**Hand-over after the visit: delivery robot for hotels**

The customer runs a hotel chain. They want a wheeled indoor robot that carries meals and parcels from the lobby to guests' doors, rides the lift and returns to charge itself. They own the machines, and their technicians repair them. We plan 2,000 a year.

What they need:
- Three orders a trip, each locked away from the other guests: two meal bags (130 wide, 180 high, 280 deep, 4 kg each) and a parcel of 250 × 190 × 190 mm, 7 kg. That makes 15 kg.
- Each space opens for its guest and shuts by itself. It never pushes a hand with more than 75 N. Locked, it resists a 250 N pull.
- At most 560 long, 520 wide and 1,050 mm high, and 65 kg empty. It turns on the spot within a 700 mm circle.
- At least 1 m/s. Laden, it climbs 1:12 ramps and crosses 8 mm lift sills. If power fails it stops within 0.5 m on the level and holds on the ramp.
- 9 hours on a charge, full again within 5.
- No more than 50 dB(A) at 1 m, because it works at night.
- It must notice stairs, feet and glass doors, and survive a spilt drink.
- An emergency stop to ISO 13850 and IEC 60204-1.
- With a flat battery, staff can push it clear and get the goods out.
- A drive wheel or the battery changed in 20 minutes with hand tools.

Works cost: 3,500 euros at most, with tooling written off over four years.

We have assembly, welding, machining and sheet-metal shops. Our regular suppliers do castings, forgings, extrusions, tube bending, plastics and rubber moulding, thermoforming, printing, springs, electronics and finishing.

**Design reasoning**

**Loads I design for**

The mass budget is 50 kg empty. Brakes, locks and casters may push it to about 56 kg, so I size everything for 71 kg laden. On 1:12 that pulls back with 71 × 9.81 × 0.083 = 58 N. Rolling adds about 14 N. For bumps, one drive wheel takes half the laden weight, doubled: 700 N.

**Turning in a lift**

1. *Two drive wheels on the middle axis, a caster at each corner.* The base's rounded corners then sweep a circle of about 640 mm. With the drive axle on the rear casters' line, the far end would lie 175 + 252 = 427 mm from the pivot, a circle of over 850 mm.

2. *Sprung drive wheels.* At the foot of a 1:12 ramp, rigid wheels would hang 175 × 0.083 / 2 = 7 mm clear. Each wheel therefore sits in a carrier on two 12 mm guides, with 20 mm of droop and 15 mm of lift. Two springs of 1.47 N/mm, pressed 37 mm, load each wheel with 109 N. The wheel is overhung by 61 mm, so plain bushes 57 mm long would lose 2 × 0.2 × 61 / 57 = 43 % of that force to friction. I use ball bushes of that length.

**Quiet drive that stops without power**

3. *Direct-drive hub motors.* Climbing needs 72 N, or 3 N m a wheel. The motors give 5 N m rated and 12 peak, with no gears to whine or wear. An inboard gearmotor would have less than 40 mm between carrier and battery cover. At 122 rpm the 165 mm tyres run at 1.05 m/s, where the wheel driver limits them.

4. *Axle and bearings.* The axle is C45, 15 mm, bored 9 mm for the motor's lead. At the carrier's face, with its flat, it sees 700 × 46 / 266 = 121 MPa, well below the 305 MPa at which normalised C45 yields. Two sealed 6003 bearings carry each hub.

5. *Spring-applied brakes.* Two of 5 N m hold 2 × 5 / 0.0825 = 121 N, twice what the ramp asks. From 1.2 m/s the robot would need 1.2² / (2 × 121 / 71) = 0.42 m, and 0.06 m more for each 0.05 s before the brakes grip. The limit of 1.05 m/s makes it 1.05² / (2 × 121 / 71) = 0.32 m. A hand lever on each brake reaches up into the scanner's slot and latches it open, so staff can push a dead robot.

**Three orders, three locks**

6. *Two upper cabins with a door each, and a wide drawer below.* One door across both cabins would show each guest the other's order and swing 0.4 m out. A low cabin instead of the drawer would make guests reach in near the floor.

7. *Door drive.* A worm gearmotor turns a 71 mm crank, and a link pushes the door. Crank and door arm are equal and parallel, so the door sees the motor's torque at every angle, and the link stays at least 40° from a dead centre. A door under 1 kg needs about 0.1 N m on a ramp; the motor gives 0.8 rated and 1 peak, 5 N at the door's edge. A friction clutch slips at about 2 × 400 × 0.25 × 0.0098 = 2 N m, so a hand forcing the door doesn't load the worm further.

8. *Drawer.* A push rod moves it 250 mm on two ball-bearing slides. Its current limit sets 50 N. Unlocked, 40 N pushes it back by hand.

9. *Locks.* Springs throw three 8 mm bolts and solenoids draw them. Each holds 400 N without current: a pull of 250 N at a door's free edge becomes 250 × 204 / 168 = 304 N on its bolt, too much for a lock rated for 300.

**Frame and skin at this price**

10. *Laser-cut steel, screwed together.* Decks are 3 mm on turned posts; cargo walls, roof and tray are 2 mm galvanised. Stamping tools would not pay at 2,000 a year, and a welded frame would need jigs and straightening. Clinch nuts give threads where sheet is too thin to tap. Door pans are aluminium.

11. *Moulded ABS covers, 3 mm.* Four years spread each mould over 8,000 robots. Thermoforming has cheaper tools, but needs trimming and can't form the inner screw bosses. One liner mould serves both cabins. Broad outer faces along the mould's pull lean at least 0.6°, so that the covers release.

12. *The rest.* Hubs and their covers are die-cast A380 with turned seats; carriers are milled 6061. Tyres are natural rubber, bumpers EPDM. The flat window, light bar and charging panel are laser cut, with no mould.

**Seeing, stopping, charging**

13. A planar scanner looks out of a slot between base and body. Two depth cameras look through the head's front window, one tilted down. Eight ultrasonic sensors catch glass, four infrared ones catch stairs, and contact strips lie in the bumpers.

14. The stops are two bare red mushrooms on yellow discs, on the head's right rear and left front corners. With the rear one alone, the screen would hide the disc and part of the mushroom from a metre away at the front left. Each has two contacts, in series with the other's, that act on separate relays; either one cuts the drives and shuts the brakes.

15. The pack holds 25.2 × 20 = 504 Wh, which allows 56 W over 9 hours. Electronics and held brakes take about 35 W. At 6 A from the dock, with the robot awake, charging takes 20 / (6 − 1.4) = 4.3 h.

**Bought:** motor stators and rotors, encoders, brakes, bearings, ball bushes, casters, battery, wheel driver, computer, sensors, display, gearmotors, push rod, slides, locks, stop buttons and fasteners.

**Cables**
- Each motor lead leaves through its hollow axle and hangs in a free arch, so the wheel can rise and fall.
- Two trunks climb through 32 mm deck holes, which pass their plugs, then run behind the side frames to the head.
- The hatch's leads have a 150 mm service loop.

**Assembly**
1. Build the hub motors, caster bridges and battery hatch on the bench.
2. Fit bridges, guides, carriers and springs to the bottom plate; close with the deck; lower the base shell.
3. From below, clamp in the wheels and screw up the hatch.
4. Add cargo floor, walls, bulkhead and slides, then the body covers from inside.
5. Slide in the drawer, shelf and liners; hang the doors; lower the roof with its drives.
6. Fit header, brow, electronics, cap, stand and screen.

**Service:** four screws release the hatch with battery, power board and wheel driver. A wheel then needs its motor and brake leads unplugged and two clamp screws undone. Both jobs are done from below, so the robot must be raised. We will supply each workshop with a tip-proof stand that holds the bottom plate; it isn't drawn yet, and we test it with a robot on it first.

**Check against the brief**
- Orders and 15 kg: met, with at least 150 × 204 × 325 mm inside each cabin and 294 × 314 × 214 mm in the bin, except that a hook can draw the drawer's bolt, as below. Doors and drawer open and shut by motor: met. The parcel lifts straight out through about 218 mm of open drawer length.
- Hand force: 50 N at the drawer and 5 N at a door's edge by current limit, or 1 / 0.036 = 28 N at the cabin mouth's hinge side, against 75 N; reversing on a hand to be tested.
- Lock pull: met by rating, with 250 N on the drawer's bolt and 304 N on a door's, against 400 N. The door pan's 4.2 mm strip behind the bolt sees 304 × 13 / 8 / 5.9 = 84 MPa and yields at 160; to be tested.
- Size: met, 503 × 514 × 952 mm of 560 × 520 × 1,050. Turning circle: met, about 640 mm of 700.
- Mass: 50 kg budgeted, perhaps 56; to be weighed.
- Speed: met, 1.05 m/s as limited, against 1. Ramp climbing and holding: met on torque, 3 of 5 N m a wheel and 58 of 121 N. Springs and own weight press each wheel with about 150 N, so climbing needs a tyre friction of 72 / 300 = 0.24: met dry, to be tested wet.
- Stopping: to be tested. The 0.32 m count from the moment the brakes grip, and each 0.05 s before that adds 0.05 m, so they must grip within (0.5 − 0.32) / 1.05 = 0.17 s. It also needs a tyre friction of about 0.4, which wet stone may not give; the springs must then press harder.
- Sill: to be tested. From rest, the front casters need about 160 N of push, within the motors' peak but close to the tyres' grip. If they slip, it needs larger caster wheels.
- Running time: to be tested. Charging: 4.3 h at full current throughout; the slower end of the charge is to be tested. Docking by itself and riding the lift: contacts and lift radio are there, the runs to be tested.
- Noise and the 20-minute repairs: to be tested.
- Stairs, feet, glass: sensors provided, to be tested. The infrared ones lie only 29 mm ahead of a caster wheel that is swung outward, as the rear ones are when reversing starts: the tilted camera must catch stairs first, and the wheel driver limits reversing to 0.1 m/s. The brakes stop that in 0.1² / (2 × 121 / 71) = 0.003 m, which leaves 26 mm, or 0.26 s, for them to grip. The infrared sensors also lie 108 mm nearer the middle than the casters, so a caster is first over an edge that runs more than atan(29 / 108) = 15° aslant. No camera looks back, so the computer must still be programmed to let the robot reverse only over floor that it has just crossed. The two front spacers in the slot each shade a narrow strip of the scanner's view.
- Spilt drink: the head's vents stand on 6 mm pads; to be tested.
- Emergency stop: buttons and both circuits are laid out, but conformity isn't shown. The circuits' performance level, at least c by ISO 13850, has to be worked out, and also that releasing a button restarts nothing. At the front left, where the screen hides the rear button, the second one faces whoever stands there.
- Dead robot: pushing met. The drawer's bolt hangs 4 mm below the cargo floor, where a hook through the scanner's slot can draw it. A stranger's hook reaches it too, and the upper cabins need the head opened: getting the goods out is missed. All three bolts need pull wires, worked by a key from outside, and the drawer's then needs a cover. The key's place, the wires' way to each bolt and their pull against the springs have to be worked out.
- Cost: not costed; parts, work and tooling have to be added up against the 3,500 euros before release. Tool-free sheet, one liner mould for both cabins and gearless wheels serve it.

One more weakness comes with the small base. Empty, the robot tips at a side push of about 50 × 9.81 × 174 / 819 = 104 N on the head. That is why the base is wider than the body: with the casters 25 mm a side further in, 50 × 9.81 × 149 / 819 = 89 N would do it. Swung inward by their 22 mm trail, the casters leave 50 × 9.81 × 152 / 819 = 91 N, so a tip test with them that way must show whether it needs low ballast too. Two nylon skids at the rear are there to catch it if someone leans on the open drawer; to be tested.

The model below doesn't have the pull wires, their key and the bolt's cover yet. They hold up its release.

design.py (build123d, millimetres) builds the pieces and their assembly, and ends with product, the parts list, where each made piece names the folder of its shop programs. Its other words: bodies: what moves as one, the first standing still; joins: how the copies of a body hold; joints: a tree, each at 0 in the pose drawn; stops: copies that meet at the end of a range; loops: pins that close a linkage; rolls: how it runs on the floor; springs: their two ends; cables: drawn only; order: each copy with the way it comes from, and how far; show: about six seconds of the product at work; along: threaded on before the wire is fixed; carries: the load of its use; yearly: how many are made in a year; spec: the ratings, loads, sizes and flows of such a product; drives: what moves each axis; tools: tool points with their payload. Part 1 of 4:

FILE: design.py
"""Hotel delivery robot: two hub-driven wheels, two powered doors and a powered drawer under a touch screen."""

import math
from functools import cache

from build123d import *


# The orange front faces -x, the doors +x, the robot's left -y. The origin is on the floor between the drive wheels.
SIDES = (-1, 1)
WALL = 3
DRAFT = 1
LEAST_DRAFT = 0.6  # upright faces of the covers lean by this
SEAM = 0.5

# Base shell and bumpers
BASE_X, BASE_Y, BASE_R = 241, 245, 88
SKIRT_Z, SHOULDER_Z, BASE_TOP = 25, 184, 210
SKIRT_DRAFT, SHOULDER_IN, SHOULDER_R = 1, 25, 8
LEDGE_Z, LEDGE_OUT = (72, 78), 3
ARCH_R, ARCH_FACE_R, ARCH_Y = 97, 72, 254
LIP_X, LIP_Y, LIP_Z, LIP_RISE = 99, 257, 38, 16
BUMPER_X, BUMPER_Z, BUMPER_OUT, BUMPER_WALL = 101, 58, 5, 2.5
DOCK_W, DOCK_H, DOCK_Z = 176, 54, 124
SONAR_D, SONAR_PITCH, FRONT_SONAR_Z, REAR_SONAR_Z = 14, 30, 197, 241
NICHE_R, NICHE_IN = 9.5, 22  # each front sonar looks level out of a niche in the shoulder
MAIN_SWITCH_D, MAIN_SWITCH_Z = 20, 146

# Body
BODY_Y, BODY_REAR, BODY_R = 220, 207, 52
CORNER_X = BODY_REAR - BODY_R
SLOT_TOP, SLOT_END, SLOT_KINK, SLOT_LOW = 261, 76, (17, 271), 256
ORANGE_FRONT, ORANGE_END, ORANGE_Y, ORANGE_R, ORANGE_TOP = -213, 114, 189, 45, 782
FRAME_IN, FRAME_BEVEL_Y, FRAME_BEVEL, ARM_BEVEL, FRAME_FOOT = 191, 207, 27, 16, 186
FRAME_TOP_X, KNEE, ARM_TIP = -88, (-9, 380), (-147, 318)
WINDOW_REAR, WINDOW_R, WINDOW_DRAFT = 103, 7, 5
WINDOWS = [((1, 750), (28, 595)), ((42, 556), (69, 383))]
SILL_TOP, DRAWER_Z, DOOR_Z, DOOR_GAP, DOOR_SPLIT, DOOR_R = 268, (272, 534), (538, 780), 5, 3, 8

# Head
CAP_FRONT, CAP_FRONT_R, CAP_Z, CAP_LAND = -238, 64, 819, 2
CAP_BEVEL, CAP_TOP = (19, 850), (46, 862)
HUMP_Z, HUMP_Y, HUMP_FOOT_Y, HUMP_END, HUMP_FOOT_END, HUMP_BLEND = 880, 87, 129, 4, 46, 10
WELL_X, WELL_Y, WELL_Z, WELL_SLOPE = -2, 144, 831, 18
VISOR_Z, VISOR_Y, VISOR_R = (840, 872), (103, 81), 7
LID_X, LID_Y, LID_T = (-224, -157), 50, 2.5
BROW_FRONT, BROW_Y = -226, 198
LIGHT_W, LIGHT_H, LIGHT_Z = 136, 15, 798
SCREEN_TOP, SCREEN_TILT = (28, 952), 24
SCREEN_L, SCREEN_Y, SCREEN_R, BEZEL_H, SCREEN_H, CHIN_L, CHIN_H, CHIN_R = 214, 142, 9, 9, 19, 36, 30, 28
GLASS_L, GLASS_Y, GLASS_AT = 163, 132, 8

# Sheet and hole sizes
PLATE_T, SHEET_T = 3, 2
CLEAR = {3: 3.4, 4: 4.5, 5: 5.5, 6: 6.6}
PITCH = {3: 0.5, 4: 0.7, 5: 0.8, 6: 1, 12: 1, 16: 1}
STANDOFF_D, STANDOFF_L, CLINCH_D, CLINCH_H, INSERT_D, INSERT_L = 4.2, 8, 5.4, 2, 5, 8
BOSS_D, PILOT_D, SMALL_BOSS_D, SMALL_PILOT_D = 8.4, 3.4, 6.2, 2.3
BOARD_T = 1.6

# Decks, by their undersides, and what stands between them
BOTTOM_Z, DECK_Z, FLOOR_Z, SHELF_Z, ROOF_Z = 30, 196, 262, 535, 781
BOTTOM_TOP, DECK_TOP, FLOOR_TOP = BOTTOM_Z + PLATE_T, DECK_Z + PLATE_T, FLOOR_Z + PLATE_T
SHELF_TOP, ROOF_TOP = SHELF_Z + SHEET_T, ROOF_Z + SHEET_T
BOTTOM_X, BOTTOM_Y, CASTER_BAY, WHEEL_BAY, BRAKE_NOTCH, AXLE_NOTCH = 238, 212, 62, (88, 156), (45, 141), (22, 106)
DECK_X, DECK_Y, DECK_R, SONAR_NOTCH = 205, 185, (85, 50), (-192, 28)
FLOOR_X, FLOOR_R = (-204, 198), (42, 30)
POST_D, POST_THREAD, POST_X, POST_Y = 16, 12, 195, 104
SPACER_AT = [(x, side * y) for x, y in ((-90, 120), (155, 110)) for side in SIDES]
CUP_AT = [(x, side * 95) for x in (-165, 40) for side in SIDES]
TRUNK_HOLE, TRUNK_AT, SONAR_HOLE_X = (122, 160), (140, 187), 180
CLIP_H, CLIP_Z = 7, (320, 525, 725)
SCANNER_X, SCANNER_D, SCANNER_H, SCANNER_PITCH = -150, 70, 41, 40
CLIFF_AT, CLIFF_D, SKID_AT, SKID_D, SKID_H = (226, 66), 14, (228, 30), 18, 18

# Drive wheel, along its axle from the middle of the tyre, outward positive
TYRE_D, TYRE_W, TYRE_R, WHEEL_Y = 165, 44, 9, 188
AXLE_Z = TYRE_D / 2
TYRE_STRETCH, GLUE_PLAY = 1, 0.05
RIM_D, FLANGE_D, HUB_DISC, COVER_DISC, RIB_D, RIB_CIRCLE, RIBS = 128, 144, 4, 3, 9, 132, 6
ROTOR_D, ROTOR_BORE, ROTOR_W, STATOR_D, STATOR_SLOTS = 120, 108, 26, 107, 27
BEARING_D, BEARING_BORE, BEARING_W, BEARING_AT, BEARING_BOSS, BEARING_RELIEF = 35, 17, 10, 11, 43, 30  # 6003
AXLE_D, AXLE_FLAT, AXLE_BORE, COLLAR_D, STATOR_SEAT, STATOR_AT = 15, 6.5, 9, 22, 20, 4
LEAD_D, LEAD_HOLE, LEAD_AT, SLEEVE = 7, 8.5, -12.5, (4, 9)
BEARING_SEAT, JOURNAL_D, END_FLOAT, KNURL = BEARING_D - 0.02, BEARING_BORE - 0.01, 0.2, 0.1  # N7 for the rings that turn, g6 for those that stand
SPIGOT_H, SPIGOT_PLAY, CAST_R = 4, 0.05, 1
ENCODER_D, ENCODER_BORE, ENCODER_T, ENCODER_GAP = 54, 41, 2, 1
BRAKE_D, BRAKE_L, BRAKE_MAGNET, BRAKE_DISC, BRAKE_HEX, HEX_L, HEX_BORE = 84, 19, 11, (13.5, 3), 32, 8, 24
LEVER_L, LEVER_W, LEVER_T, LEVER_RING, LEVER_SWING, LEVER_SLOT = 140, 12, 3, (76, 52), 16, (56, 7)  # the brake's hand release

# Suspension and casters
CARRIER_L, CARRIER_W, CARRIER_H, GUIDE_X, GUIDE_Y = 120, 30, 45, 45, 127
CLAMP, CLAMP_SCREW, CLAMP_GAP, CLAMP_THREAD = (40, 25, 10), 13, 0.5, 12
GUIDE_D, GUIDE_SEAT, GUIDE_SPIGOT, GUIDE_PLAY, DROOP, LIFT = 12, 8, 2.5, 0.04, 20, 15  # the foot of a 1:8 ramp or a 20 step takes 11 of the droop
BUSH_D, BUSH_L = 21, 57  # LM12LUU
CIRCLIP_Z, CIRCLIP_GROOVE, CIRCLIP_T = 192, 9, 1.1  # DIN 6799
CARRIER_Z, SPRING_Z = AXLE_Z - CARRIER_H / 2, AXLE_Z + CARRIER_H / 2
SPRING_D, SPRING_WIRE, SPRING_COILS, SPRING_FREE, SPRING_TOP = 26, 2, 8, 121, CIRCLIP_Z - WALL  # 1.5 N/mm, 54 N as fitted: all casters stay down under full braking
BUFFER_H = CARRIER_Z - DROOP - BOTTOM_TOP
AXLE_END = GUIDE_Y - CARRIER_W / 2 - WHEEL_Y
BRAKE_AT = AXLE_END + CARRIER_W
LEVER_AT = BRAKE_MAGNET - LEVER_T
CASTER_X, CASTER_Y, CASTER_H, CASTER_D, CASTER_W, TRAIL, CASTER_PITCH, CASTER_PLATE = 175, 174, 100, 75, 24, 22, 46, 2.5
BRIDGE_T, BRIDGE_W, BRIDGE_LEG, BRIDGE_Y, BRIDGE_FOOT = 5, 80, 80, 211, (22, 55)

# Battery and base electronics
BATTERY, PAD_T, PAD_FREE = (200, 140, 75), 2, 3
HATCH, HATCH_OPENING, HATCH_SCREW, LEAD_NOTCH = (270, 210), (254, 152), (85, 85), (-72, -46, 98)
BATTERY_TOP = BOTTOM_Z + BATTERY[2] + PAD_T
COVER_FOOT, COVER_SCREW, COVER_TAB = 124, (115, 45), (34, 24)
BASE_BOARDS_Z = BATTERY_TOP + STANDOFF_L
POWER_BOARD, POWER_BOARD_X, POWER_PITCH = (96, 146), -50, (82, 116)
POWER_PLUGS = {
    "battery": (-38, 44), "main switch": (-7.5, 61), "wheel driver": (38, 44), "dock": (-24, 35), "right brake": (43, 19), "battery data": (43, 6), "left brake": (43, -14),
    "front sonars": (-37, -44), "front cliff": (-21, -44), "rear sonars": (-5, -44), "rear cliff": (11, -44), "door board": (32.5, -44),
    "scanner": (-28, -55), "driver bus": (-12, -55), "computer": (16.5, -58), "front bumper": (-27, -66), "rear bumper": (-13, -66),
}
DRIVER, DRIVER_X, DRIVER_PITCH, DRIVER_SOCKET, SOCKET = (90, 126, 30), 50, (74, 116), (-30, 43), 4
CABLE_HOLE, PLUG_HOLE, TRUNK_WAY, BUMPER_HOLE, GROMMET_BORE, GROMMET_LIP = 14, 20, 32, 10, 8, 1.5  # each hole passes its lead's plug
STRIP_L, STRIP_H, STRIP_PITCH, STRIP_SCREW, DOCK_LAP = 150, 10, 26, 55, 9
TERMINAL_T, TERMINAL_L, TERMINAL_WINDOW = 1, 7, (-6, 12, 4)

# Cargo frame
WALL_X, WALL_Y, WALL_FLANGE, WALL_SCREW_Y, WALL_SCREW_X = (-170, 148), 180, 22, 167, (-135, -10, 115)
BULKHEAD_X, BULKHEAD_Z, BULKHEAD_FLANGE, BULKHEAD_SCREW_X, BULKHEAD_SCREW_Z = -182, (272, 774), 32, -160, (295, 490, 750)
ORANGE_BOSSES = [(side * 120, z) for z in (330, 720) for side in SIDES]
FRAME_BOSSES = [(125, 290), (125, 575), (125, 745), (-28, 745), (33, 440), (-90, 286)]
SLOT_WALL_Y, SLOT_WALL_SCREW = 189, (94, 70)
SILL_SCREWS = [(x, side * y) for x, y in ((188, 60), (174, 158)) for side in SIDES]
SHELF_X, SHELF_FLANGE, SHELF_LIP, SHELF_SCREW_X, SHELF_SCREW_Z = (-176, 186), (-142, 138, 24), (150, 8), (-115, 80), 550
LINER, LINER_MOUTH, LINER_Y, LINER_R, LINER_SCREW_X, DRIVER_HOLE = (222, 168, 328), 160, 86, 14, (-110, 120), 10

# Drawer
TRAVEL = 250
SLIDE_X, SLIDE_Z, SLIDE_H, SLIDE_T, SLIDE_HOLES = (-145, 155), 335, 45, 13.1, (-115, 5, 125)  # 300 mm telescopic slide, in the middle of its side space of 12.7 to 13.5
SLIDE_WEB, SLIDE_MIDDLE, SLIDE_ACCESS = 1.2, 4, 9  # the screws' heads lie under the middle member
TRAY_Z, TRAY_X, TRAY_SIDE, TRAY_FRONT, TRAY_OPENING = 301, -150, (168, 360), (146, 505), (-120, 130, 98)
TRAY_Y = WALL_Y - SHEET_T - SLIDE_T
PAN_X = 192
DRAWER_BOSSES = [(side * 118, z) for z in (330, 485) for side in SIDES]
BIN_X, BIN_Y, BIN_Z, BIN_R, BIN_DRAFT = (-148, 184), 156, (307, 524), 24, 1.5
BIN_FEET = [(x, side * 120) for x in (-110, 146) for side in SIDES]
ROD_Z, ROD_EYES, ROD_TUBE_D, ROD_D = 283, (-180, 170), 28, 14
CLEVIS_L, CLEVIS_W, CLEVIS_H, CLEVIS_SCREW = 36, 26, 26, 11

# Doors and their parallelogram drives; the right-hand ones, the left mirrored
HINGE, DOOR_SWING = (167, 206), 100  # so near the skin that the gap to the frame never opens to a finger
HINGE_D, HINGE_BUSH_D, HINGE_SPACER, EAR_R = 8, 10, 11.5, 9
PAN_Z, PAN_Y, PAN_FLANGE = (538, 768), (8, 190), 162
PAN_MID = sum(PAN_Z) / 2
DOOR_BOSSES = [(y, PAN_MID + up * 80) for y in (30, 150) for up in SIDES]
CRANK_L, CRANK_W, CRANK_SHUT, LINK_L, LINK_W, LINK_SHUT = 71, 18, -88, 114, 16, 52
CRANK_Z, CRANK_T, LINK_Z, LINK_T, PIN_D, PIN_PLAY = 766, 4, 770.5, 3, 6, 0.03
CRANK_TOP = CRANK_Z + CRANK_T
SHAFT_D, SHAFT_L, SHAFT_FLAT, SHAFT_FLAT_L, SHAFT_COLLAR, SHAFT_PLAY = 8, 15, 3, 12, (10, 1), 0.02
CRANK_STOP_D, CRANK_STOP_ARM = 10, 50
GEARBOX, MOTOR_L = (-38, 20, 20, 30), 41
MOTOR_HOLES = [(x, side * 14) for x in (11, -29) for side in SIDES]
SENSOR_D, SENSOR_L, SENSOR_GAP, SENSOR_ARM, ACCESS_D = 12, 35, 1.5, 42, 13
SENSOR_TIP = CRANK_TOP + SENSOR_GAP - ROOF_TOP

# Slip clutch of each crank: 400 N on two friction washers give 2 N m, twice the motor's peak and 10 N at the door's edge
CLUTCH_D, CLUTCH_JOURNAL, CLUTCH_PLAY, CLUTCH_THREAD, CLUTCH_FLATS, CLUTCH_TAIL = 25, 14, 0.05, 12, 10, 6.5
FRICTION_T, PRESSURE_T, WASHER_PLAY, SET_SCREW_UP, SET_SCREW_L = 1, 1.5, 0.2, 5, 8
DISC_T, DISC_FREE, DISC_FITTED, NUT_T = 0.7, 1.6, 1.3, 3  # DIN 2093 C 25
PRESSURE_Z = CRANK_Z - FRICTION_T - PRESSURE_T
CLUTCH_Z = CRANK_Z - FRICTION_T / 2 - CLUTCH_TAIL

# Locks of doors and drawer: a spring throws the bolt, and a solenoid draws it back
LOCK, LOCK_NOSE, LOCK_SCREW, LOCK_THREAD, LOCK_TAIL = (16, 26, 21), (12, 8), 9.5, 7, (7, 7)
BOLT_D, BOLT_OUT, BOLT_STROKE, BOLT_PLAY, BOLT_COLLAR = 8, 19.5, 6, 0.8, (11, 3)
DOOR_LOCK, DRAWER_LOCK, STRIKE = (171, 38), (TRAY_OPENING[0] + BOLT_PLAY + BOLT_D / 2, 55), (12, 13)

# Head
POCKET_X, POCKET_Y, POCKET_Z = (-202, -161), 46, 861
SCOOP_X, SCOOP_Y, SCOOP_Z = (-229, -219), 13, 873
BUTTON_AT, BUTTON_D, BUTTON_PLAY = (-190, 31), 12, 0.3
LID_AXIS, LID_PIN, KNUCKLE_Y, LID_PLAY = (LID_X[1], HUMP_Z + 3), (2, 16), (30, 42), 0.3
LID_FOOT_ARM, LID_FOOT_Y, LID_FOOT_H, LID_FOOT_T = 57, (18, 42), 6, 1.5
VENT_PADS, VENT_H = [(58, 106, 72), (146, 190, 43)], 6
FRONT_PILLAR, REAR_PILLARS, PILLAR_STUD = (-168, 34), [(127, 36), (175, 58)], 6
LONG_PILLAR, SHORT_PILLAR = POCKET_Z - WALL - ROOF_TOP, WELL_Z - WALL - ROOF_TOP
BROW_SCREWS = [(x, side * y) for x, y in ((-190, 126), (-165, 146)) for side in SIDES]
HEADER_SCREWS = [(188, y) for y in (-90, 0, 90)]
MAST_X, MAST_Y, MAST_TOP, MAST_FOOT, MAST_SCREW = -209, 84, 865, -178, (-189, 62)
CAMERA, CAMERA_Y, CAMERA_Z, CAMERA_PITCH = (12, 60, 18), 48, 854, 45
EAR_Y, EAR_KNEE, EAR_L, CAMERA_UP, CAMERA_DIP = 17, 852, 24, 17, 35
LIGHT_BOARD, LIGHT_PITCH, LIGHT_PLUG, LAMPS = (150, 14), 140, (51, 2), 8
COMPUTER, COMPUTER_X, COMPUTER_PITCH = (116, 104, 36), -84, (96, 116)
DOOR_BOARD, DOOR_BOARD_X, DOOR_BOARD_PITCH = (104, 110), 66, (95, 101)
DOOR_PLUGS = {
    "trunk": (45, 20), "left motor": (10, -48), "right motor": (10, 48), "left sensor": (32, -48), "right sensor": (32, 48),
    "push rod": (-12, 48), "stop button": (-32, 48), "push buttons": (-12, -48), "light bar": (-32, -48), "computer": (-38, -20),
    "left lock": (43, -42), "right lock": (43, 42), "drawer lock": (-44, 36), "front stop button": (-44, -36),
}
SPEAKER_AT, SPEAKER_W, SPEAKER_PITCH = (152, 0), 44, 54
RISER_AT, SCREEN_LEAD = (BULKHEAD_X - CLIP_H, 98), (158, 31)
ANTENNA_AT = (-90, 140)
STAND_X, STAND_Y, STAND_FOOT, STAND_TOP, STAND_NOTCH = 113, 112, 184, 887, (142, 46)
BRACKET_TOP, BRACKET_FOOT, BRACKET_SCREW = 54, 870, (104, 879)
STAND_SCREWS = [(x, side * 70) for x in (62, 86) for side in SIDES]
SCREEN_BOSSES = [(x, side * 128) for x in (20, 160) for side in SIDES]
LCD_L, LCD_Y, GLASS_T = 150, 117, 1.2

# Emergency stops: bare red mushrooms on yellow discs (IEC 60204-1), on flats across the cap's right rear and left front corners
STOP_IN, STOP_Z, STOP_TILT = 23, 842, 40
STOP_D, STOP_L, STOP_H, STOP_TRAVEL = 16, 32, 21, 4  # mounting hole D16 of IEC 60947-5-1
LEGEND_D, LEGEND_T = 45, 1


def tan(degrees):
    return math.tan(math.radians(degrees))


def polar(radius, degrees, about=(0, 0)):
    return about[0] + radius * math.cos(math.radians(degrees)), about[1] + radius * math.sin(math.radians(degrees))


def both_sides(points):
    return [(x, side * y) for x, y in points for side in SIDES]


def shifted(points, by, closed=True):
    """The polyline with each edge moved to its left: by one distance, or by one for each edge."""
    ends = list(zip(points, points[1:] + points[:1] if closed else points[1:]))
    lines = []
    for ((x0, y0), (x1, y1)), d in zip(ends, by if isinstance(by, list) else [by] * len(ends)):
        run = math.hypot(x1 - x0, y1 - y0)
        nx, ny = (y0 - y1) / run, (x1 - x0) / run
        lines.append((nx, ny, nx * x0 + ny * y0 + d))
    pairs = zip(lines[-1:] + lines, lines) if closed else zip(lines, lines[1:])
    corners = [((c * e - f * b) / (a * e - d * b), (a * f - d * c) / (a * e - d * b)) for (a, b, c), (d, e, f) in pairs]
    if closed:
        return corners
    first, last = [(x + a * (c - a * x - b * y), y + b * (c - a * x - b * y)) for (x, y), (a, b, c) in ((points[0], lines[0]), (points[-1], lines[-1]))]
    return [first, *corners, last]


def outline(points, radii=0, plane=Plane.XY):
    """A polygon on a plane, with one corner radius or one for each corner."""
    with BuildSketch(plane) as sketch:
        with BuildLine():
            Polyline(*points, close=True)
        make_face()
        for point, radius in zip(points, radii if isinstance(radii, list) else [radii] * len(points)):
            if radius:
                fillet(sketch.vertices().sort_by_distance((*point, 0))[0], radius)
    face = sketch.sketch.face()
    return face if face.normal_at().dot(plane.z_dir) > 0 else -face


def plan(x0, x1, y, radii, z=0):
    """A rounded rectangle at height z, from x0 to x1 and y to each side; radii is one size, or (at x0, at x1)."""
    r0, r1 = radii if isinstance(radii, tuple) else (radii, radii)
    return outline([(x0, -y), (x1, -y), (x1, y), (x0, y)], [r0, r1, r1, r0], Plane.XY.offset(z))


def side_plane(y):
    """Sketches in x and z; its normal points to -y."""
    return Plane.XZ.offset(-y)


def block(x0, x1, y0, y1, z0, z1):
    return Solid.make_box(abs(x1 - x0), abs(y1 - y0), abs(z1 - z0), Plane((min(x0, x1), min(y0, y1), min(z0, z1))))


def pin(at, along, d, length, draft=0):
    """A round pin from a point, which narrows by its draft."""
    place = Plane(origin=at, z_dir=along)
    return Solid.make_cone(d / 2, d / 2 - length * tan(draft), length, place) if draft else Solid.make_cylinder(d / 2, length, place)


def lofted(sections):
    with BuildPart() as part:
        loft(sections, ruled=True)
    return part.part


def level_edges(shape, z):
    return shape.edges().filter_by(lambda edge: all(abs(edge.position_at(t).Z - z) < 1e-4 for t in (0, 0.5, 1)))


def stepped_form(x0, x1, y, radii, rows, wall, blends=()):
    """A rounded-square body through rows of (inset, z) with a flat top, less a wall; blends round the rows' edges."""
    r0, r1 = radii if isinstance(radii, tuple) else (radii, radii)
    rows = shifted([*rows, (rows[-1][0] + 1, rows[-1][1])], -wall, closed=False)[:-1]
    with BuildPart() as part:
        loft([plan(x0 + i, x1 - i, y - i, (r0 - i, r1 - i), z) for i, z in rows], ruled=True)
        for (_, z), radius in zip(rows, blends):
            if radius:
                fillet(level_edges(part, z), radius - wall)
    return part.part


def grid(pitch, about=(0, 0)):
    return [(about[0] + i * pitch[0] / 2, about[1] + j * pitch[1] / 2) for i in SIDES for j in SIDES]


def bores(points, d, plane=Plane.XY, depth=12):
    """Cutters for holes at points of a plane, reaching to both sides of it."""
    return [pin(plane.from_local_coords((*point, -depth)), plane.z_dir, d, 2 * depth) for point in points]


def opening(x0, x1, y0, y1, radius, plane=Plane.XY, depth=6):
    """A cutter for a window with round corners."""
    return Solid.extrude(outline([(x0, y0), (x1, y0), (x1, y1), (x0, y1)], radius, plane.offset(-depth)), plane.z_dir * 2 * depth)


def bent(points, t, plane, start, end):
    """Sheet along a middle line on a plane, bent at a radius of one thickness, from start to end along the plane's normal."""
    turns = [(b[0] - a[0]) * (c[1] - b[1]) > (b[1] - a[1]) * (c[0] - b[0]) for a, b, c in zip(points, points[1:], points[2:])]
    left, right = [[0, *(t if turn == inside else 2 * t for turn in turns), 0] for inside in (True, False)]
    section = outline(shifted(points, t / 2, False) + shifted(points, -t / 2, False)[::-1], left + right[::-1], plane.offset(start))
    return Solid.extrude(section, plane.z_dir * (end - start))


def turned(profile, radii=0):
    """A profile of (radius, z) revolved about z."""
    return Solid.revolve(outline(profile, radii, Plane.XZ), 360, Axis.Z)


def tapped_hole(at, along, d, depth):
    """A blind thread with its countersink, core hole and drill point."""
    core, drilled = (d - PITCH[d]) / 2, depth + 3 * PITCH[d]
    profile = [(0, 0), (d / 2 + 0.3, 0), (d / 2, 0.3), (d / 2, depth), (core, depth), (core, drilled), (0, drilled + core * tan(31))]
    return Plane(origin=at, z_dir=along).location * turned(profile)


def boss(tip, toward, length, d=BOSS_D, pilot=PILOT_D):
    """A screw boss, from its tip back to the wall that it stands on."""
    root = Vector(tip) + Vector(toward) * (length + 1)
    return pin(root, -Vector(toward), d + 2 * (length + 1) * tan(0.5), length + 1, 0.5) - pin(tip, toward, pilot, length - 0.5, 0.5)


def rib(a, b, along, height, root=1.8):
    """A drafted rib that stands on a wall between two points, and rises along a direction."""
    run = Vector(b) - Vector(a)
    place = Plane(origin=(Vector(a) + Vector(b)) / 2, x_dir=run, z_dir=along)
    ends = [(run.length / 2, root / 2, -1), (run.length / 2 - height / 2, root / 2 - (height + 1) * tan(LEAST_DRAFT), height)]
    return lofted([outline([(-x, -y), (x, -y), (x, y), (-x, y)], 0, place.offset(z)) for x, y, z in ends])


def band(x0, x1, z0, z1):
    """All between two heights, which hold at x0; toward x1 they close in by the least draft."""
    lean = abs(x1 - x0) * tan(LEAST_DRAFT)
    return Solid.extrude(outline([(x0, z0), (x1, z0 + lean), (x1, z1 - lean), (x0, z1)], 0, side_plane(300)), (0, -600, 0))


def above(z):
    return block(-400, 400, -400, 400, z, 1100)


def seat(at, up=(0, 0, 1), x_dir=None):
    return Plane(origin=at, x_dir=x_dir, z_dir=up).location


# The skin. Each form is a cover's outer body with wall = 0, and the room inside it with wall = WALL.

def skirt_out(z):
    return (SHOULDER_Z - z) * tan(SKIRT_DRAFT) + LEDGE_OUT * (z <= LEDGE_Z[0])


@cache
def skirt_form(wall):
    low = SKIRT_Z - 10 - wall
    rows = [*[(-skirt_out(z), z) for z in (low, *LEDGE_Z, SHOULDER_Z)], (SHOULDER_IN, BASE_TOP)]
    return stepped_form(-BASE_X, BASE_X, BASE_Y, BASE_R, rows, wall, (0, 0, 0, SHOULDER_R, SHOULDER_R))


def arch_outline(radius, y):
    low = SKIRT_Z - 14
    with BuildSketch(Plane(origin=(0, y, AXLE_Z), x_dir=(1, 0, 0), z_dir=(0, -1, -tan(LEAST_DRAFT)))) as sketch:
        with BuildLine():
            ThreePointArc((-radius, 0), (0, radius), (radius, 0))
            Polyline((radius, 0), (radius + 1, low - AXLE_Z), (-radius - 1, low - AXLE_Z), (-radius, 0))
        make_face()
    return sketch.sketch.face()


@cache
def base_form(wall):
    low, root = SKIRT_Z - 12, BASE_Y - 1
    lip = [(LIP_Y + 0.5, low), (LIP_Y, LIP_Z), (root - WALL, LIP_Z + LIP_RISE)]
    lip = [*shifted(lip, wall, closed=False), (root - 2 * WALL, LIP_Z), (root - 2 * WALL, low)]
    with BuildPart() as flank:
        loft([arch_outline(ARCH_R, root - wall), arch_outline(ARCH_FACE_R, ARCH_Y - wall)], ruled=True)
        with BuildPart() as ledge:
            extrude(outline(lip, 0, Plane.YZ), LIP_X + 1, both=True)
            add(lofted([plan(-x + wall, x - wall, LIP_Y + 5, 0, z) for x, z in ((LIP_X, 0), (LIP_X - 2, BUMPER_Z + 10))]), mode=Mode.INTERSECT)
    with BuildPart() as part:
        add(skirt_form(wall))
        add([flank.part, flank.part.mirror(Plane.XZ)])
    return part.part


@cache
def orange_form(wall, past=0):
    narrow = ORANGE_Y - (ORANGE_END - ORANGE_FRONT) * tan(LEAST_DRAFT)
    corners = [(ORANGE_FRONT, -narrow), (ORANGE_END, -ORANGE_Y), (ORANGE_END, ORANGE_Y), (ORANGE_FRONT, narrow)]
    with BuildPart() as part:
        section = outline(shifted(corners, [wall, -past, wall, wall]), [ORANGE_R - wall, 0, 0, ORANGE_R - wall], Plane.XY.offset(SLOT_TOP - 5 - past))
        extrude(section, ORANGE_TOP - SLOT_TOP + 2 * (5 + past))
    return part.part


def window_outline(window, grow, y):
    (top_x, top), (foot_x, foot) = window
    corners = [(foot_x, foot), (WINDOW_REAR, foot), (WINDOW_REAR, top), (top_x, top)]
    return outline(shifted(corners, -grow), WINDOW_R + grow, side_plane(y))


@cache
def frame_form(wall, past=0):
    """The right side frame. Its top, rear and bottom edges are open; the others return to the orange shell."""
    slot = [(ARM_TIP[0] + 3, SLOT_LOW), SLOT_KINK, (SLOT_END, SLOT_LOW), (SLOT_END + 6, FRAME_FOOT)]
    corners = [(CORNER_X, CAP_Z), (FRAME_TOP_X, CAP_Z), KNEE, ARM_TIP, *slot, (CORNER_X, FRAME_FOOT)]
    bevels = [None, FRAME_BEVEL, ARM_BEVEL, 9, 2, 2, 2, None, None]
    inner, rise = FRAME_IN - past, BODY_Y - FRAME_BEVEL_Y
    lean = (FRAME_BEVEL_Y - FRAME_IN) * tan(2 * DRAFT)

    def section(y, inset):
        return outline(shifted(corners, [-past if b is None else inset(b) for b in bevels]), 0, side_plane(y))

    def on_bevel(b, y):
        return lean + b * (y - FRAME_BEVEL_Y) / rise + wall * math.hypot(1, b / rise)

    knuckle = FRAME_BEVEL_Y - wall
    with BuildPart() as part:
        edge = section(inner, lambda b: wall - past * tan(2 * DRAFT))
        bevel = section(knuckle, lambda b: max(wall + lean, on_bevel(b, knuckle)))
        loft([edge, bevel, section(BODY_Y - wall, lambda b: on_bevel(b, BODY_Y - wall))], ruled=True)
        for window in WINDOWS:
            ends = (FRAME_IN - 10, BODY_Y + 1)
            add(lofted([window_outline(window, wall + (y - BODY_Y) * tan(WINDOW_DRAFT), y) for y in ends]), mode=Mode.SUBTRACT)
    return part.part


@cache
def rear_form(wall, z0, z1, draft=0, true_at=0):
    """The body's rounded rear end between two heights. A draft narrows it upward, and it has the body's size at true_at."""
    insets = [(wall + (z - true_at) * tan(draft), z) for z in (z0, z1)]
    sections = [plan(CORNER_X - 40 + wall, BODY_REAR - i, BODY_Y - i, (0, BODY_R - i), z) for i, z in insets]
    return lofted(sections) if draft else Solid.extrude(sections[0], (0, 0, z1 - z0))


def sill_form(wall):
    return rear_form(wall, SHOULDER_Z - 10 - wall, SILL_TOP - wall, LEAST_DRAFT, REAR_SONAR_Z)


def header_form(wall):
    return rear_form(wall, ROOF_TOP + wall, CAP_Z + 5 + wall, -LEAST_DRAFT, CAP_Z)


def door_form(wall):
    return rear_form(wall, SILL_TOP - 60 - wall, CAP_Z + 60 + wall)


def hump_form(wall):
    def section(z):
        down = (HUMP_Z - z) / (HUMP_Z - CAP_Z)
        flank, tail = HUMP_FOOT_Y - HUMP_Y, HUMP_FOOT_END - HUMP_END
        thick = wall * math.hypot(1, flank / (HUMP_Z - CAP_Z))
        front = CAP_FRONT + SEAM + (z - CAP_Z) * tan(DRAFT) + wall
        return plan(front, HUMP_END + tail * down - thick, HUMP_Y + flank * down - thick, (7 - wall, 22 - wall + tail * down), z)

    with BuildPart() as part:
        loft([section(CAP_Z - 4 - wall), section(HUMP_Z - wall)], ruled=True)
        fillet(level_edges(part, HUMP_Z - wall), 5 - wall)
    return part.part


def scoop_form(wall):
    """The hollow for a finger under the lid's front edge"""
    ramp = (SCOOP_X[1] - SCOOP_X[0]) / (HUMP_Z - SCOOP_Z)
    levels = [(z, wall + (z - SCOOP_Z) * tan(5 * DRAFT)) for z in (SCOOP_Z - wall, HUMP_Z + 1 - wall / 2)]
    return lofted([plan(SCOOP_X[1] - (z - SCOOP_Z) * ramp - wall * math.hypot(1, ramp), POCKET_X[0] + 2, SCOOP_Y + g, (3, 0), z) for z, g in levels])


def vent_pad(x0, x1, y, wall):
    """It lifts the slots above what is spilt in the well, which runs off at the rear"""
    insets = [(wall + (z - WELL_Z) * tan(5 * DRAFT), z) for z in (WELL_Z - 1 - wall, WELL_Z + VENT_H - wall)]
    return lofted([plan(x0 + i, x1 - i, y - i, 6 - i, z) for i, z in insets])


@cache
def cap_form(wall):
    rows = [(-0.2, CAP_Z - 10 - wall), (0, CAP_Z + CAP_LAND), CAP_BEVEL, CAP_TOP]
    clear = HUMP_Z + 5
    with BuildPart() as part:
        add(stepped_form(CAP_FRONT, BODY_REAR, BODY_Y, (CAP_FRONT_R, BODY_R), rows, wall, (0, 0, 10, 0)))
        well = [plan(WELL_X - wall - (z - WELL_Z) * tan(WELL_SLOPE), BODY_REAR + 40, WELL_Y + wall + (z - WELL_Z) * tan(2 * DRAFT), (8 + wall, 0), z) for z in (WELL_Z - wall, clear)]
        loft(well, ruled=True, mode=Mode.SUBTRACT)
        add(hump_form(wall))
        foot = level_edges(part, CAP_TOP[1] - wall).filter_by(lambda edge: edge.bounding_box().size.Y < WALL and abs(edge.center().Y) < HUMP_FOOT_Y)
        fillet(foot, HUMP_BLEND + wall)
        add([vent_pad(*pad, wall) for pad in VENT_PADS])
        add(scoop_form(wall), mode=Mode.SUBTRACT)
        grow = [(wall + (z - POCKET_Z) * tan(DRAFT), z) for z in (POCKET_Z - wall, clear)]
        loft([plan(POCKET_X[0] - g, POCKET_X[1] + g, POCKET_Y + g, 5 + g, z) for g, z in grow], ruled=True, mode=Mode.SUBTRACT)
        for plane in STOP_PLANES:
            split(bisect_by=plane.offset(-wall), keep=Keep.BOTTOM)  # a stop button's seat
    return part.part


@cache
def brow_form(wall):
    def section(z):
        down = (CAP_Z - z) / (CAP_Z - ROOF_TOP)
        back, narrow = BROW_FRONT - CAP_FRONT, BODY_Y - BROW_Y
        thick = wall * math.hypot(1, back / (CAP_Z - ROOF_TOP))
        return plan(CAP_FRONT + back * down + thick, -wall, BODY_Y - narrow * down - thick, (CAP_FRONT_R - back * down - thick, 0), z)

    return lofted([section(ROOF_TOP + wall), section(CAP_Z + 5 + wall)])


@cache
def bezel_form(wall):
    """The screen's front half: x runs down the slope from its top edge, and z = 0 is the glass."""
    low = -CHIN_H - 6
    lean = -low * tan(DRAFT)
    with BuildPart() as part:
        profile = [(-20, low), (SCREEN_L + lean - wall, low), (SCREEN_L - wall, -wall), (-20, -wall)]
        extrude(outline(profile, [0, 0, CHIN_R - wall, 0], side_plane(0)), SCREEN_Y + 10, both=True)
        rows = [(-lean, low - 1), (0, 0)]
        add(stepped_form(0, SCREEN_L + 30, SCREEN_Y, SCREEN_R, [rows[0], (0, -2), (2.2, 0.2)], wall), mode=Mode.INTERSECT)
    return part.part


def screen_back_form(wall):
    rows = [(-0.2, -5 - wall), (0, 3), (6, SCREEN_H - BEZEL_H)]
    form = stepped_form(0, SCREEN_L - CHIN_L - SEAM, SCREEN_Y, SCREEN_R + 1, rows, wall)
    return form.mirror(Plane.XY.offset(-BEZEL_H / 2))


def liner_form(wall):
    """Its mouth lies at z = 0 and x points up in the robot."""
    high, wide, deep = LINER
    rows = [(-5 * tan(DRAFT), -5), (deep * tan(DRAFT), deep)]
    return stepped_form(-high / 2, high / 2, wide / 2, LINER_R + 6, rows, wall, (0, 10))


def bin_form(wall):
    """Upside down, as it is moulded: its rim lies at z = 0."""
    deep = BIN_Z[1] - BIN_Z[0]
    rows = [(-5 * tan(BIN_DRAFT), -5), (deep * tan(BIN_DRAFT), deep)]
    with BuildPart() as part:
        add(stepped_form(*BIN_X, BIN_Y, BIN_R, rows, wall, (0, 10)))
        foot = BIN_Z[0] - TRAY_Z - SHEET_T
        add([pin((x, y, deep - wall - 1), (0, 0, 1), 19 - 2 * wall, foot + 1, 5) for x, y in [*BIN_FEET, (sum(BIN_X) / 2, 0)]])
    return part.part


# Places that are worked out

SCREEN_PLACE = Location((SCREEN_TOP[0], 0, SCREEN_TOP[1]), (0, SCREEN_TILT, 0))
SCREEN_PLANE = Plane(SCREEN_PLACE)
BIN_PLACE = Location((0, 0, BIN_Z[1]), (180, 0, 0))


def leaning(x, z, degrees):
    """An upright face across the robot that leans back by its draft; sketches in y and z, and its normal points out."""
    out = math.copysign(1, x)
    return Plane(origin=(x, 0, z), x_dir=(0, out, 0), z_dir=(out, 0, tan(degrees)))


DOCK_PLANE = leaning(-BASE_X - skirt_out(DOCK_Z), DOCK_Z, SKIRT_DRAFT)
SWITCH_PLANE = leaning(BASE_X + skirt_out(MAIN_SWITCH_Z), MAIN_SWITCH_Z, SKIRT_DRAFT)
SILL_PLANE = leaning(BODY_REAR, REAR_SONAR_Z, LEAST_DRAFT)
VISOR_PLANE = leaning(CAP_FRONT + SEAM + (VISOR_Z[0] - CAP_Z) * tan(DRAFT), VISOR_Z[0], DRAFT)
BROW_LEAN = math.degrees(math.atan2(CAP_FRONT - BROW_FRONT, CAP_Z - ROOF_TOP))
LIGHT_PLANE = leaning(BROW_FRONT + (LIGHT_Z - ROOF_TOP) * tan(BROW_LEAN), LIGHT_Z, BROW_LEAN)
STOP_CORNERS = [(45, BODY_R, (CORNER_X, BODY_Y - BODY_R)), (225, CAP_FRONT_R, (CAP_FRONT + CAP_FRONT_R, CAP_FRONT_R - BODY_Y))]
STOP_PLANES = [
    Plane(origin=(*polar(radius - STOP_IN, facing, centre), STOP_Z), x_dir=(*polar(1, facing + 90), 0), z_dir=(*polar(tan(STOP_TILT), facing), 1))
    for facing, radius, centre in STOP_CORNERS
]
STOP_PLACES = [plane.offset(LEGEND_T).location for plane in STOP_PLANES]


def shoulder_seat(centre, degrees, aside):
    """Upright but for its draft, in the base's shoulder: it looks out at an angle from a centre, and is shifted along the shoulder."""
    x, y = polar(aside, degrees + 90, polar(BASE_R - NICHE_IN, degrees, centre))
    return seat((x, y, FRONT_SONAR_Z), (*polar(1, degrees), tan(DRAFT)), (*polar(1, degrees + 90), 0))


SONAR_SPREAD = round(math.degrees(SONAR_PITCH / 2 / (BASE_R - NICHE_IN)))
FRONT_SONARS = [shoulder_seat((BASE_R - BASE_X, 0), 180, side * SONAR_PITCH / 2) for side in SIDES]
FRONT_SONARS += [shoulder_seat((BASE_R - BASE_X, side * (BASE_Y - BASE_R)), side * (135 + k * SONAR_SPREAD), 0) for side in SIDES for k in SIDES]
REAR_SONARS = [SILL_PLANE.location * Pos(side * SONAR_PITCH / 2, 0) for side in SIDES]


def liner_plane(side):
    """Tipped by its draft, so that its floor lies on the shelf."""
    up = polar(1, 90 + DRAFT)
    return Plane(origin=(LINER_MOUTH, side * LINER_Y, SHELF_TOP + LINER[0] / 2 * up[1]), x_dir=(up[0], 0, up[1]), z_dir=(-up[1], 0, up[0]))


def wheel_place(side):
    return seat((0, side * WHEEL_Y, AXLE_Z), (0, side, 0), (0, 0, -1))


def turned_over(side, z):
    """A right-hand place as it is, or turned over about the level z for the left hand."""
    return Location((0, 0, z), (90 - side * 90, 0, 0))


# The crank is as long as the door's arm and stays parallel to it, so that the door has the crank's torque at every angle, and no more.
DOOR_PIN, MOTOR_AT = polar(CRANK_L, CRANK_SHUT, HINGE), polar(-LINK_L, LINK_SHUT, HINGE)
CRANK_PIN, SENSOR_AT = (polar(arm, CRANK_SHUT, MOTOR_AT) for arm in (CRANK_L, SENSOR_ARM))
CRANK_STOP = polar((CRANK_W + CRANK_STOP_D) / 2, CRANK_SHUT + DOOR_SWING + 90, polar(CRANK_STOP_ARM, CRANK_SHUT + DOOR_SWING, MOTOR_AT))

# Each bolt's bevel faces the way from which its door or the drawer shuts.
LOCK_PLACES = [*[seat((*at, ROOF_TOP), (0, 0, -1), (1, 0, 0)) for at in both_sides([DOOR_LOCK])], Pos(*DRAWER_LOCK, FLOOR_TOP + LOCK[2])]
DOOR_LOCK_SCREWS, DRAWER_LOCK_SCREWS = ([(x, y + k * LOCK_SCREW) for x, y in locks for k in SIDES] for locks in (both_sides([DOOR_LOCK]), [DRAWER_LOCK]))

# Shut, the lid stands on the hump on the heels of its feet.
HEEL_ARM, HEEL_DROP = LID_FOOT_ARM - LID_FOOT_T / 2, LID_T + LID_FOOT_H
LID_TILT = math.degrees(math.atan2(HEEL_DROP, HEEL_ARM) - math.asin((LID_AXIS[1] - HUMP_Z) / math.hypot(HEEL_ARM, HEEL_DROP)))
LID_BACK = 180 + math.degrees(math.asin((LID_AXIS[1] - HUMP_Z) / (LID_X[1] - LID_X[0])))
LID_PLACE = Location((LID_AXIS[0], 0, LID_AXIS[1]), (0, LID_TILT, 0))

# The right camera looks ahead, the left one down at the floor from 0.4 m before the bumper on.
EAR_PLANE = Plane(origin=(MAST_X + SHEET_T / 2, 0, EAR_KNEE), x_dir=(0, -1, 0), z_dir=(-1, 0, -tan(CAMERA_DIP)))
CAMERA_PLACES = [EAR_PLANE.location * Pos(CAMERA_Y, CAMERA_UP, SHEET_T / 2), seat((MAST_X, CAMERA_Y, CAMERA_Z), (-1, 0, 0), (0, -1, 0))]
CAMERA_HOLES = [(k * CAMERA_PITCH / 2, 0) for k in SIDES]

CASTERS = grid((2 * CASTER_X, 2 * CASTER_Y))
POSTS = grid((2 * POST_X, 2 * POST_Y))
CLIFFS, SKIDS = grid([2 * v for v in CLIFF_AT]), both_sides([SKID_AT])
GUIDES = [(x, side * GUIDE_Y) for side in SIDES for x in (-GUIDE_X, GUIDE_X)]
BRIDGE_SCREWS = [p for end in SIDES for p in grid([2 * v for v in BRIDGE_FOOT], (end * CASTER_X, 0))]
COVER_SCREWS, HATCH_SCREWS = grid([2 * v for v in COVER_SCREW]), grid([2 * v for v in HATCH_SCREW])
CLAMP_SCREWS = [(k * CLAMP_SCREW, 0) for k in SIDES]
POWER_HOLES, DRIVER_HOLES = grid(POWER_PITCH, (POWER_BOARD_X, 0)), grid(DRIVER_PITCH, (DRIVER_X, 0))
SCANNER_HOLES = grid((SCANNER_PITCH, SCANNER_PITCH), (SCANNER_X, 0))
WALL_SCREWS = both_sides([(x, WALL_SCREW_Y) for x in WALL_SCREW_X])
LINER_SCREWS = both_sides([(x, LINER_Y) for x in LINER_SCREW_X])
CLEVIS_SCREWS = [[(eye + k * CLEVIS_SCREW, 0) for k in SIDES] for eye in ROD_EYES]
MOTOR_SCREWS = [(MOTOR_AT[0] + x, side * MOTOR_AT[1] + y) for side in SIDES for x, y in MOTOR_HOLES]
COMPUTER_SCREWS, DOOR_BOARD_HOLES = grid(COMPUTER_PITCH, (COMPUTER_X, 0)), grid(DOOR_BOARD_PITCH, (DOOR_BOARD_X, 0))
SPEAKER_SCREWS = [(SPEAKER_AT[0], SPEAKER_AT[1] + side * SPEAKER_PITCH / 2) for side in SIDES]
RIB_AT = [polar(RIB_CIRCLE / 2, (k + 0.5) * 360 / RIBS) for k in range(RIBS)]
DECK_WAYS = [*both_sides([TRUNK_HOLE]), (SONAR_HOLE_X, 0)]
STRIP_SCREWS = grid((2 * STRIP_SCREW, STRIP_PITCH))


# Moulded covers. Each is its form less the room inside, trimmed to its extent.

def dock_opening():
    """The window of the charging panel, as the mould's slide forms it."""
    ends = [(DOCK_PLANE.origin.X + x, (5 - x) * tan(2 * DRAFT)) for x in (5, -60)]
    corners = [(y * DOCK_W / 2, DOCK_Z + z * DOCK_H / 2) for y, z in ((-1, -1), (1, -1), (1, 1), (-1, 1))]
    return lofted([outline(shifted(corners, -g), 14 + g, Plane.YZ.offset(x)) for x, g in ends])

def sonar_niche(place, wall):
    """Open upward and outward, so that the cavity forms it."""
    radius, splay, face = NICHE_R + wall, 5 * DRAFT, Plane(place).offset(-wall)
    left, right = polar(radius, 180 + splay), polar(radius, -splay)
    with BuildSketch(face) as sketch:
        with BuildLine():
            ThreePointArc(left, (0, -radius), right)
            Polyline(right, polar(2 * NICHE_R, 90 - splay, right), polar(2 * NICHE_R, 90 + splay, left), left)
        make_face()
    return Solid.extrude(sketch.sketch.face(), Vector(face.z_dir.X, face.z_dir.Y) * (NICHE_IN + 2 * WALL))


def lever_slots(plane):
    """The brakes' hand levers stand up through these into the scanner slot"""
    (length, wide), y = LEVER_SLOT, WHEEL_Y + BRAKE_AT + LEVER_AT + LEVER_T / 2
    return [opening(-length / 2, length / 2, side * y - wide / 2, side * y + wide / 2, 2, plane) for side in SIDES]


@cache
def base_shell_form(wall):
    with BuildPart() as part:
        add(base_form(wall))
        add([sonar_niche(place, wall) for place in FRONT_SONARS], mode=Mode.SUBTRACT)
        add([pin((x, y, BASE_TOP + 1), (0, 0, -1), 15 + 2 * wall, BASE_TOP + 1 - DECK_TOP - WALL + wall, 5) for x, y in CUP_AT], mode=Mode.SUBTRACT)
    return part.part


def make_base_shell(drilled=True):
    deck = Plane.XY.offset(BASE_TOP - WALL)
    with BuildPart() as part:
        add(base_shell_form(0))
        add(base_shell_form(WALL), mode=Mode.SUBTRACT)
        add(above(SKIRT_Z), mode=Mode.INTERSECT)
        add(dock_opening(), mode=Mode.SUBTRACT)
        add(bores([(SCANNER_X, 0)], SCANNER_D + 4, deck) + bores(SPACER_AT, POST_D + 2, deck) + bores(CUP_AT, CLEAR[4], deck), mode=Mode.SUBTRACT)
        add(bores(DECK_WAYS, TRUNK_WAY, deck), mode=Mode.SUBTRACT)  # cable ways
        add(lever_slots(deck), mode=Mode.SUBTRACT)
        if drilled:
            add([bores([(0, 0)], SONAR_D, Plane(place), 6)[0] for place in FRONT_SONARS] + bores([(0, 0)], MAIN_SWITCH_D, SWITCH_PLANE, 6), mode=Mode.SUBTRACT)
            add([bores([(0, 0)], BUMPER_HOLE, Plane(place), 6)[0] for place in BUMPER_LEADS], mode=Mode.SUBTRACT)
    return part.part


BUMPER_MID = (SKIRT_Z + BUMPER_Z) / 2
BUMPER_LEADS = [Rot(0, 0, turn) * leaning(BASE_X + skirt_out(BUMPER_MID), BUMPER_MID, SKIRT_DRAFT).location for turn in (180, 0)]


def skirt_ring(out, z0, z1, x0=0):
    """The skirt's outline, grown by out, between two heights and from x0 to the rear."""
    ends = [(out + skirt_out(z), z) for z in (z0, z1)]
    return lofted([plan(x0, BASE_X + g, BASE_Y + g, (0, BASE_R + g), z) for g, z in ends])


def make_bumper():
    """A hollow rubber rim; the contact strip lies in its channel."""
    with BuildPart() as part:
        add(skirt_ring(BUMPER_OUT, SKIRT_Z, BUMPER_Z, BUMPER_X))
        fillet((level_edges(part, SKIRT_Z) + level_edges(part, BUMPER_Z)).filter_by(lambda edge: edge.center().X > BUMPER_X + 1), 2)
        add([skirt_ring(0, SKIRT_Z - 5, BUMPER_Z + 5), skirt_ring(BUMPER_OUT - BUMPER_WALL, SKIRT_Z + 5, BUMPER_Z - 5, 10)], mode=Mode.SUBTRACT)
    return part.part


def make_dock_panel():
    with BuildPart() as part:
        with BuildSketch():
            RectangleRounded(DOCK_W + 2 * DOCK_LAP, DOCK_H + 2 * DOCK_LAP, 10)
            with Locations(STRIP_SCREWS):
                Circle(CLEAR[3] / 2, mode=Mode.SUBTRACT)
        extrude(amount=WALL)
        x0, x1, half = TERMINAL_WINDOW
        add([opening(x0, x1, k * STRIP_PITCH / 2 - half, k * STRIP_PITCH / 2 + half, 2) for k in SIDES], mode=Mode.SUBTRACT)  # the terminals lie on the strips' own metal
    return part.part


def make_charging_strip():
    with BuildPart() as part:
        with BuildSketch():
            SlotOverall(STRIP_L, STRIP_H)
            with GridLocations(STRIP_SCREW, 0, 3, 1):
                Circle(3 / 2, mode=Mode.SUBTRACT)
        extrude(amount=PLATE_T)
    return part.part


def orange_extent():
    return band(ORANGE_FRONT - 60, ORANGE_END, SLOT_TOP, ORANGE_TOP + 0.6)


def make_orange_shell(drilled=True):
    inside = ORANGE_FRONT + WALL
    with BuildPart() as part:
        add(orange_form(0))
        add(orange_form(WALL, 5), mode=Mode.SUBTRACT)
        add(orange_extent(), mode=Mode.INTERSECT)
        add([boss((BULKHEAD_X, y, z), (-1, 0, 0), BULKHEAD_X - inside) for y, z in ORANGE_BOSSES])
        add([rib((inside, y, SLOT_TOP + 20), (inside, y, ORANGE_TOP - 20), (1, 0, 0), 9) for y in (-60, 60)])
        if drilled:
            add(bores([p for p in FRAME_BOSSES if p[0] < ORANGE_END], 12, side_plane(0), BODY_Y), mode=Mode.SUBTRACT)  # for the frames' bosses
    return part.part


@cache
def make_right_frame():
    inside = BODY_Y - WALL
    with BuildPart() as part:
        add(frame_form(0))
        add(frame_form(WALL, 2), mode=Mode.SUBTRACT)
        add(skirt_form(-SEAM), mode=Mode.SUBTRACT)
        add([boss((x, WALL_Y, z), (0, 1, 0), inside - WALL_Y) for x, z in FRAME_BOSSES])
        add([rib((x, inside, z), (CORNER_X - 25, inside, z), (0, -1, 0), 9) for x, z in ((-45, 785), (-40, 310))])
    return part.part


def make_left_frame():
    with BuildPart() as part:
        add(make_right_frame())
        mirror(about=Plane.XZ, mode=Mode.REPLACE)
    return part.part


def rear_extent(z0, z1):
    return block(CORNER_X + SEAM, 400, -400, 400, z0, z1)


def make_sill(drilled=True):
    top = Plane.XY.offset(SILL_TOP)
    with BuildPart() as part:
        add(sill_form(0))
        add(sill_form(WALL), mode=Mode.SUBTRACT)
        add(rear_extent(FRAME_FOOT, SILL_TOP), mode=Mode.INTERSECT)
        add(skirt_form(-SEAM), mode=Mode.SUBTRACT)
        add([opening(CORNER_X - 20, 178, -134, 134, 12, top), *bores(SILL_SCREWS, CLEAR[4], top)], mode=Mode.SUBTRACT)
        if drilled:
            add([bores([(0, 0)], SONAR_D, Plane(place), 6)[0] for place in REAR_SONARS], mode=Mode.SUBTRACT)
    return part.part


def make_header():
    floor = Plane.XY.offset(ROOF_TOP)
    with BuildPart() as part:
        add(header_form(0))
        add(header_form(WALL), mode=Mode.SUBTRACT)
        add(rear_extent(ROOF_TOP, CAP_Z), mode=Mode.INTERSECT)
        add([opening(CORNER_X - 20, 180, -150, 150, 12, floor), *bores(HEADER_SCREWS, CLEAR[4], floor), *bores(both_sides([HINGE]), 12, floor, 4)], mode=Mode.SUBTRACT)
    return part.part


def door_extent(z0, z1, radii):
    """Seen from the side, with the radii of its lower and upper front corner. Its level edges close in by the least draft."""
    x0, x1 = CORNER_X + DOOR_GAP, BODY_REAR + 40
    lean = (x1 - x0) * tan(LEAST_DRAFT) / 2
    corners = [(x1, z0 - lean), (x0, z0 + lean), (x0, z1 - lean), (x1, z1 + lean)]
    return Solid.extrude(outline(corners, [0, *radii, 0], side_plane(300)), (0, -600, 0))


DRAWER_EXTENT, DOOR_EXTENT = (*DRAWER_Z, (DOOR_R, 0)), (*DOOR_Z, (0, DOOR_R))


def door_skin(z0, z1, radii, bosses, rib_ends):
    """A panel that wraps the rear corners, with its bosses and level ribs."""
    inside = BODY_REAR - WALL
    with BuildPart() as part:
        add(door_form(0))
        add(door_form(WALL), mode=Mode.SUBTRACT)
        add(door_extent(z0, z1, radii), mode=Mode.INTERSECT)
        add([boss((PAN_X, y, z), (1, 0, 0), inside - PAN_X) for y, z in bosses])
        add([rib((inside, rib_ends[0], z), (inside, rib_ends[1], z), (-1, 0, 0), 8) for z in (z0 + 14, (z0 + z1) / 2, z1 - 18)])
    return part.part


def make_drawer_front():
    return door_skin(*DRAWER_EXTENT, DRAWER_BOSSES, (BODY_R - BODY_Y, BODY_Y - BODY_R))


@cache
def make_right_door():
    with BuildPart() as part:
        add(door_skin(*DOOR_EXTENT, DOOR_BOSSES, (10, BODY_Y - BODY_R)))
        split(bisect_by=side_plane(DOOR_SPLIT / 2), keep=Keep.BOTTOM)
    return part.part


def make_left_door():
    with BuildPart() as part:
        add(make_right_door())
        mirror(about=Plane.XZ, mode=Mode.REPLACE)
    return part.part


def brow_extent():
    """It ends along the raked edge of the side frames."""
    rake = (KNEE[0] - FRAME_TOP_X) / (CAP_Z - KNEE[1])
    edge = [(FRAME_TOP_X - SEAM + (CAP_Z - z) * rake, z) for z in (ROOF_TOP - 60, CAP_Z)]
    return Solid.extrude(outline([(-400, ROOF_TOP - 60), *edge, (-400, CAP_Z)], 0, side_plane(300)), (0, -600, 0))


def light_outline(grow, depth=0):
    return outline([(x * (LIGHT_W / 2 + grow), z * (LIGHT_H / 2 + grow)) for x, z in ((-1, -1), (1, -1), (1, 1), (-1, 1))], 6 + grow, LIGHT_PLANE.offset(depth))


def light_opening():
    """The light bar's window, as the mould's slide forms it."""
    return Solid.extrude(Pos(5, 0, 0) * light_outline(0), (-90, 0, 0))


LIGHT_BAR_UP = WALL * tan(BROW_LEAN) / 2


def make_brow():
    floor = Plane.XY.offset(ROOF_TOP)
    clear = [(MAST_X - 3, -112), (-150, -112), (-150, -177), (0, -177), (0, 177), (-150, 177), (-150, 112), (MAST_X - 3, 112)]
    with BuildPart() as part:
        add(brow_form(0))
        add(brow_form(WALL), mode=Mode.SUBTRACT)
        add(brow_extent(), mode=Mode.INTERSECT)
        extrude(outline(clear, 6, floor), WALL + 1, both=True, mode=Mode.SUBTRACT)
        add([light_opening(), *bores(BROW_SCREWS, CLEAR[4], floor, 4)], mode=Mode.SUBTRACT)
    return part.part


def make_light_bar():
    with BuildPart() as part:
        with BuildSketch():
            RectangleRounded(LIGHT_W - 0.1, LIGHT_H + 2 * LIGHT_BAR_UP - 0.1, 6)
        extrude(amount=WALL)
    return part.part


def visor_outline(grow, plane):
    high = VISOR_Z[1] - VISOR_Z[0]
    corners = [(-VISOR_Y[0], 0), (VISOR_Y[0], 0), (VISOR_Y[1], high), (-VISOR_Y[1], high)]
    return outline(shifted(corners, -grow), VISOR_R + grow, plane)


VISOR_T = 1.5


def visor_opening():
    """The camera window and its rebate, as the mould's slide forms them."""
    with BuildPart() as part:
        extrude(visor_outline(0.2, VISOR_PLANE.offset(-VISOR_T)), 60, dir=(-1, 0, 0))
        extrude(visor_outline(-3, VISOR_PLANE.offset(-WALL - 0.5)), 10, dir=(-1, 0, 0))
    return part.part


def make_visor():
    with BuildPart() as part:
        extrude(visor_outline(0, Plane.XY), VISOR_T)
    return part.part


def cap_holes():
    """For buttons, screws and the screen's lead, and slots for the computer's air and the speaker's sound"""
    well, pocket = Plane.XY.offset(WELL_Z), Plane.XY.offset(POCKET_Z)
    with BuildPart() as part:
        with BuildSketch(pocket):
            for points, d in ((both_sides([BUTTON_AT]), BUTTON_D + BUTTON_PLAY), (both_sides([FRONT_PILLAR]), CLEAR[4])):
                with Locations(points):
                    Circle(d / 2)
        with BuildSketch(well), Locations(both_sides(REAR_PILLARS)):
            Circle(CLEAR[4] / 2)
        with BuildSketch(well.offset(VENT_H)):
            with Locations(SCREEN_LEAD):
                Circle(CABLE_HOLE / 2)
            with Locations((82, 0)), GridLocations(0, 9, 1, 15):
                SlotOverall(32, 3.5)
            with Locations((168, SPEAKER_AT[1])), GridLocations(0, 9, 1, 5):
                SlotOverall(28, 3.5)
        extrude(amount=-WALL - 1)
    return part.solids()


def knuckle(y0, y1):
    """Round the lid's axis, which lies at the origin."""
    return pin((0, y0, 0), (0, y1 - y0, 0), 2 * LID_T, abs(y1 - y0))
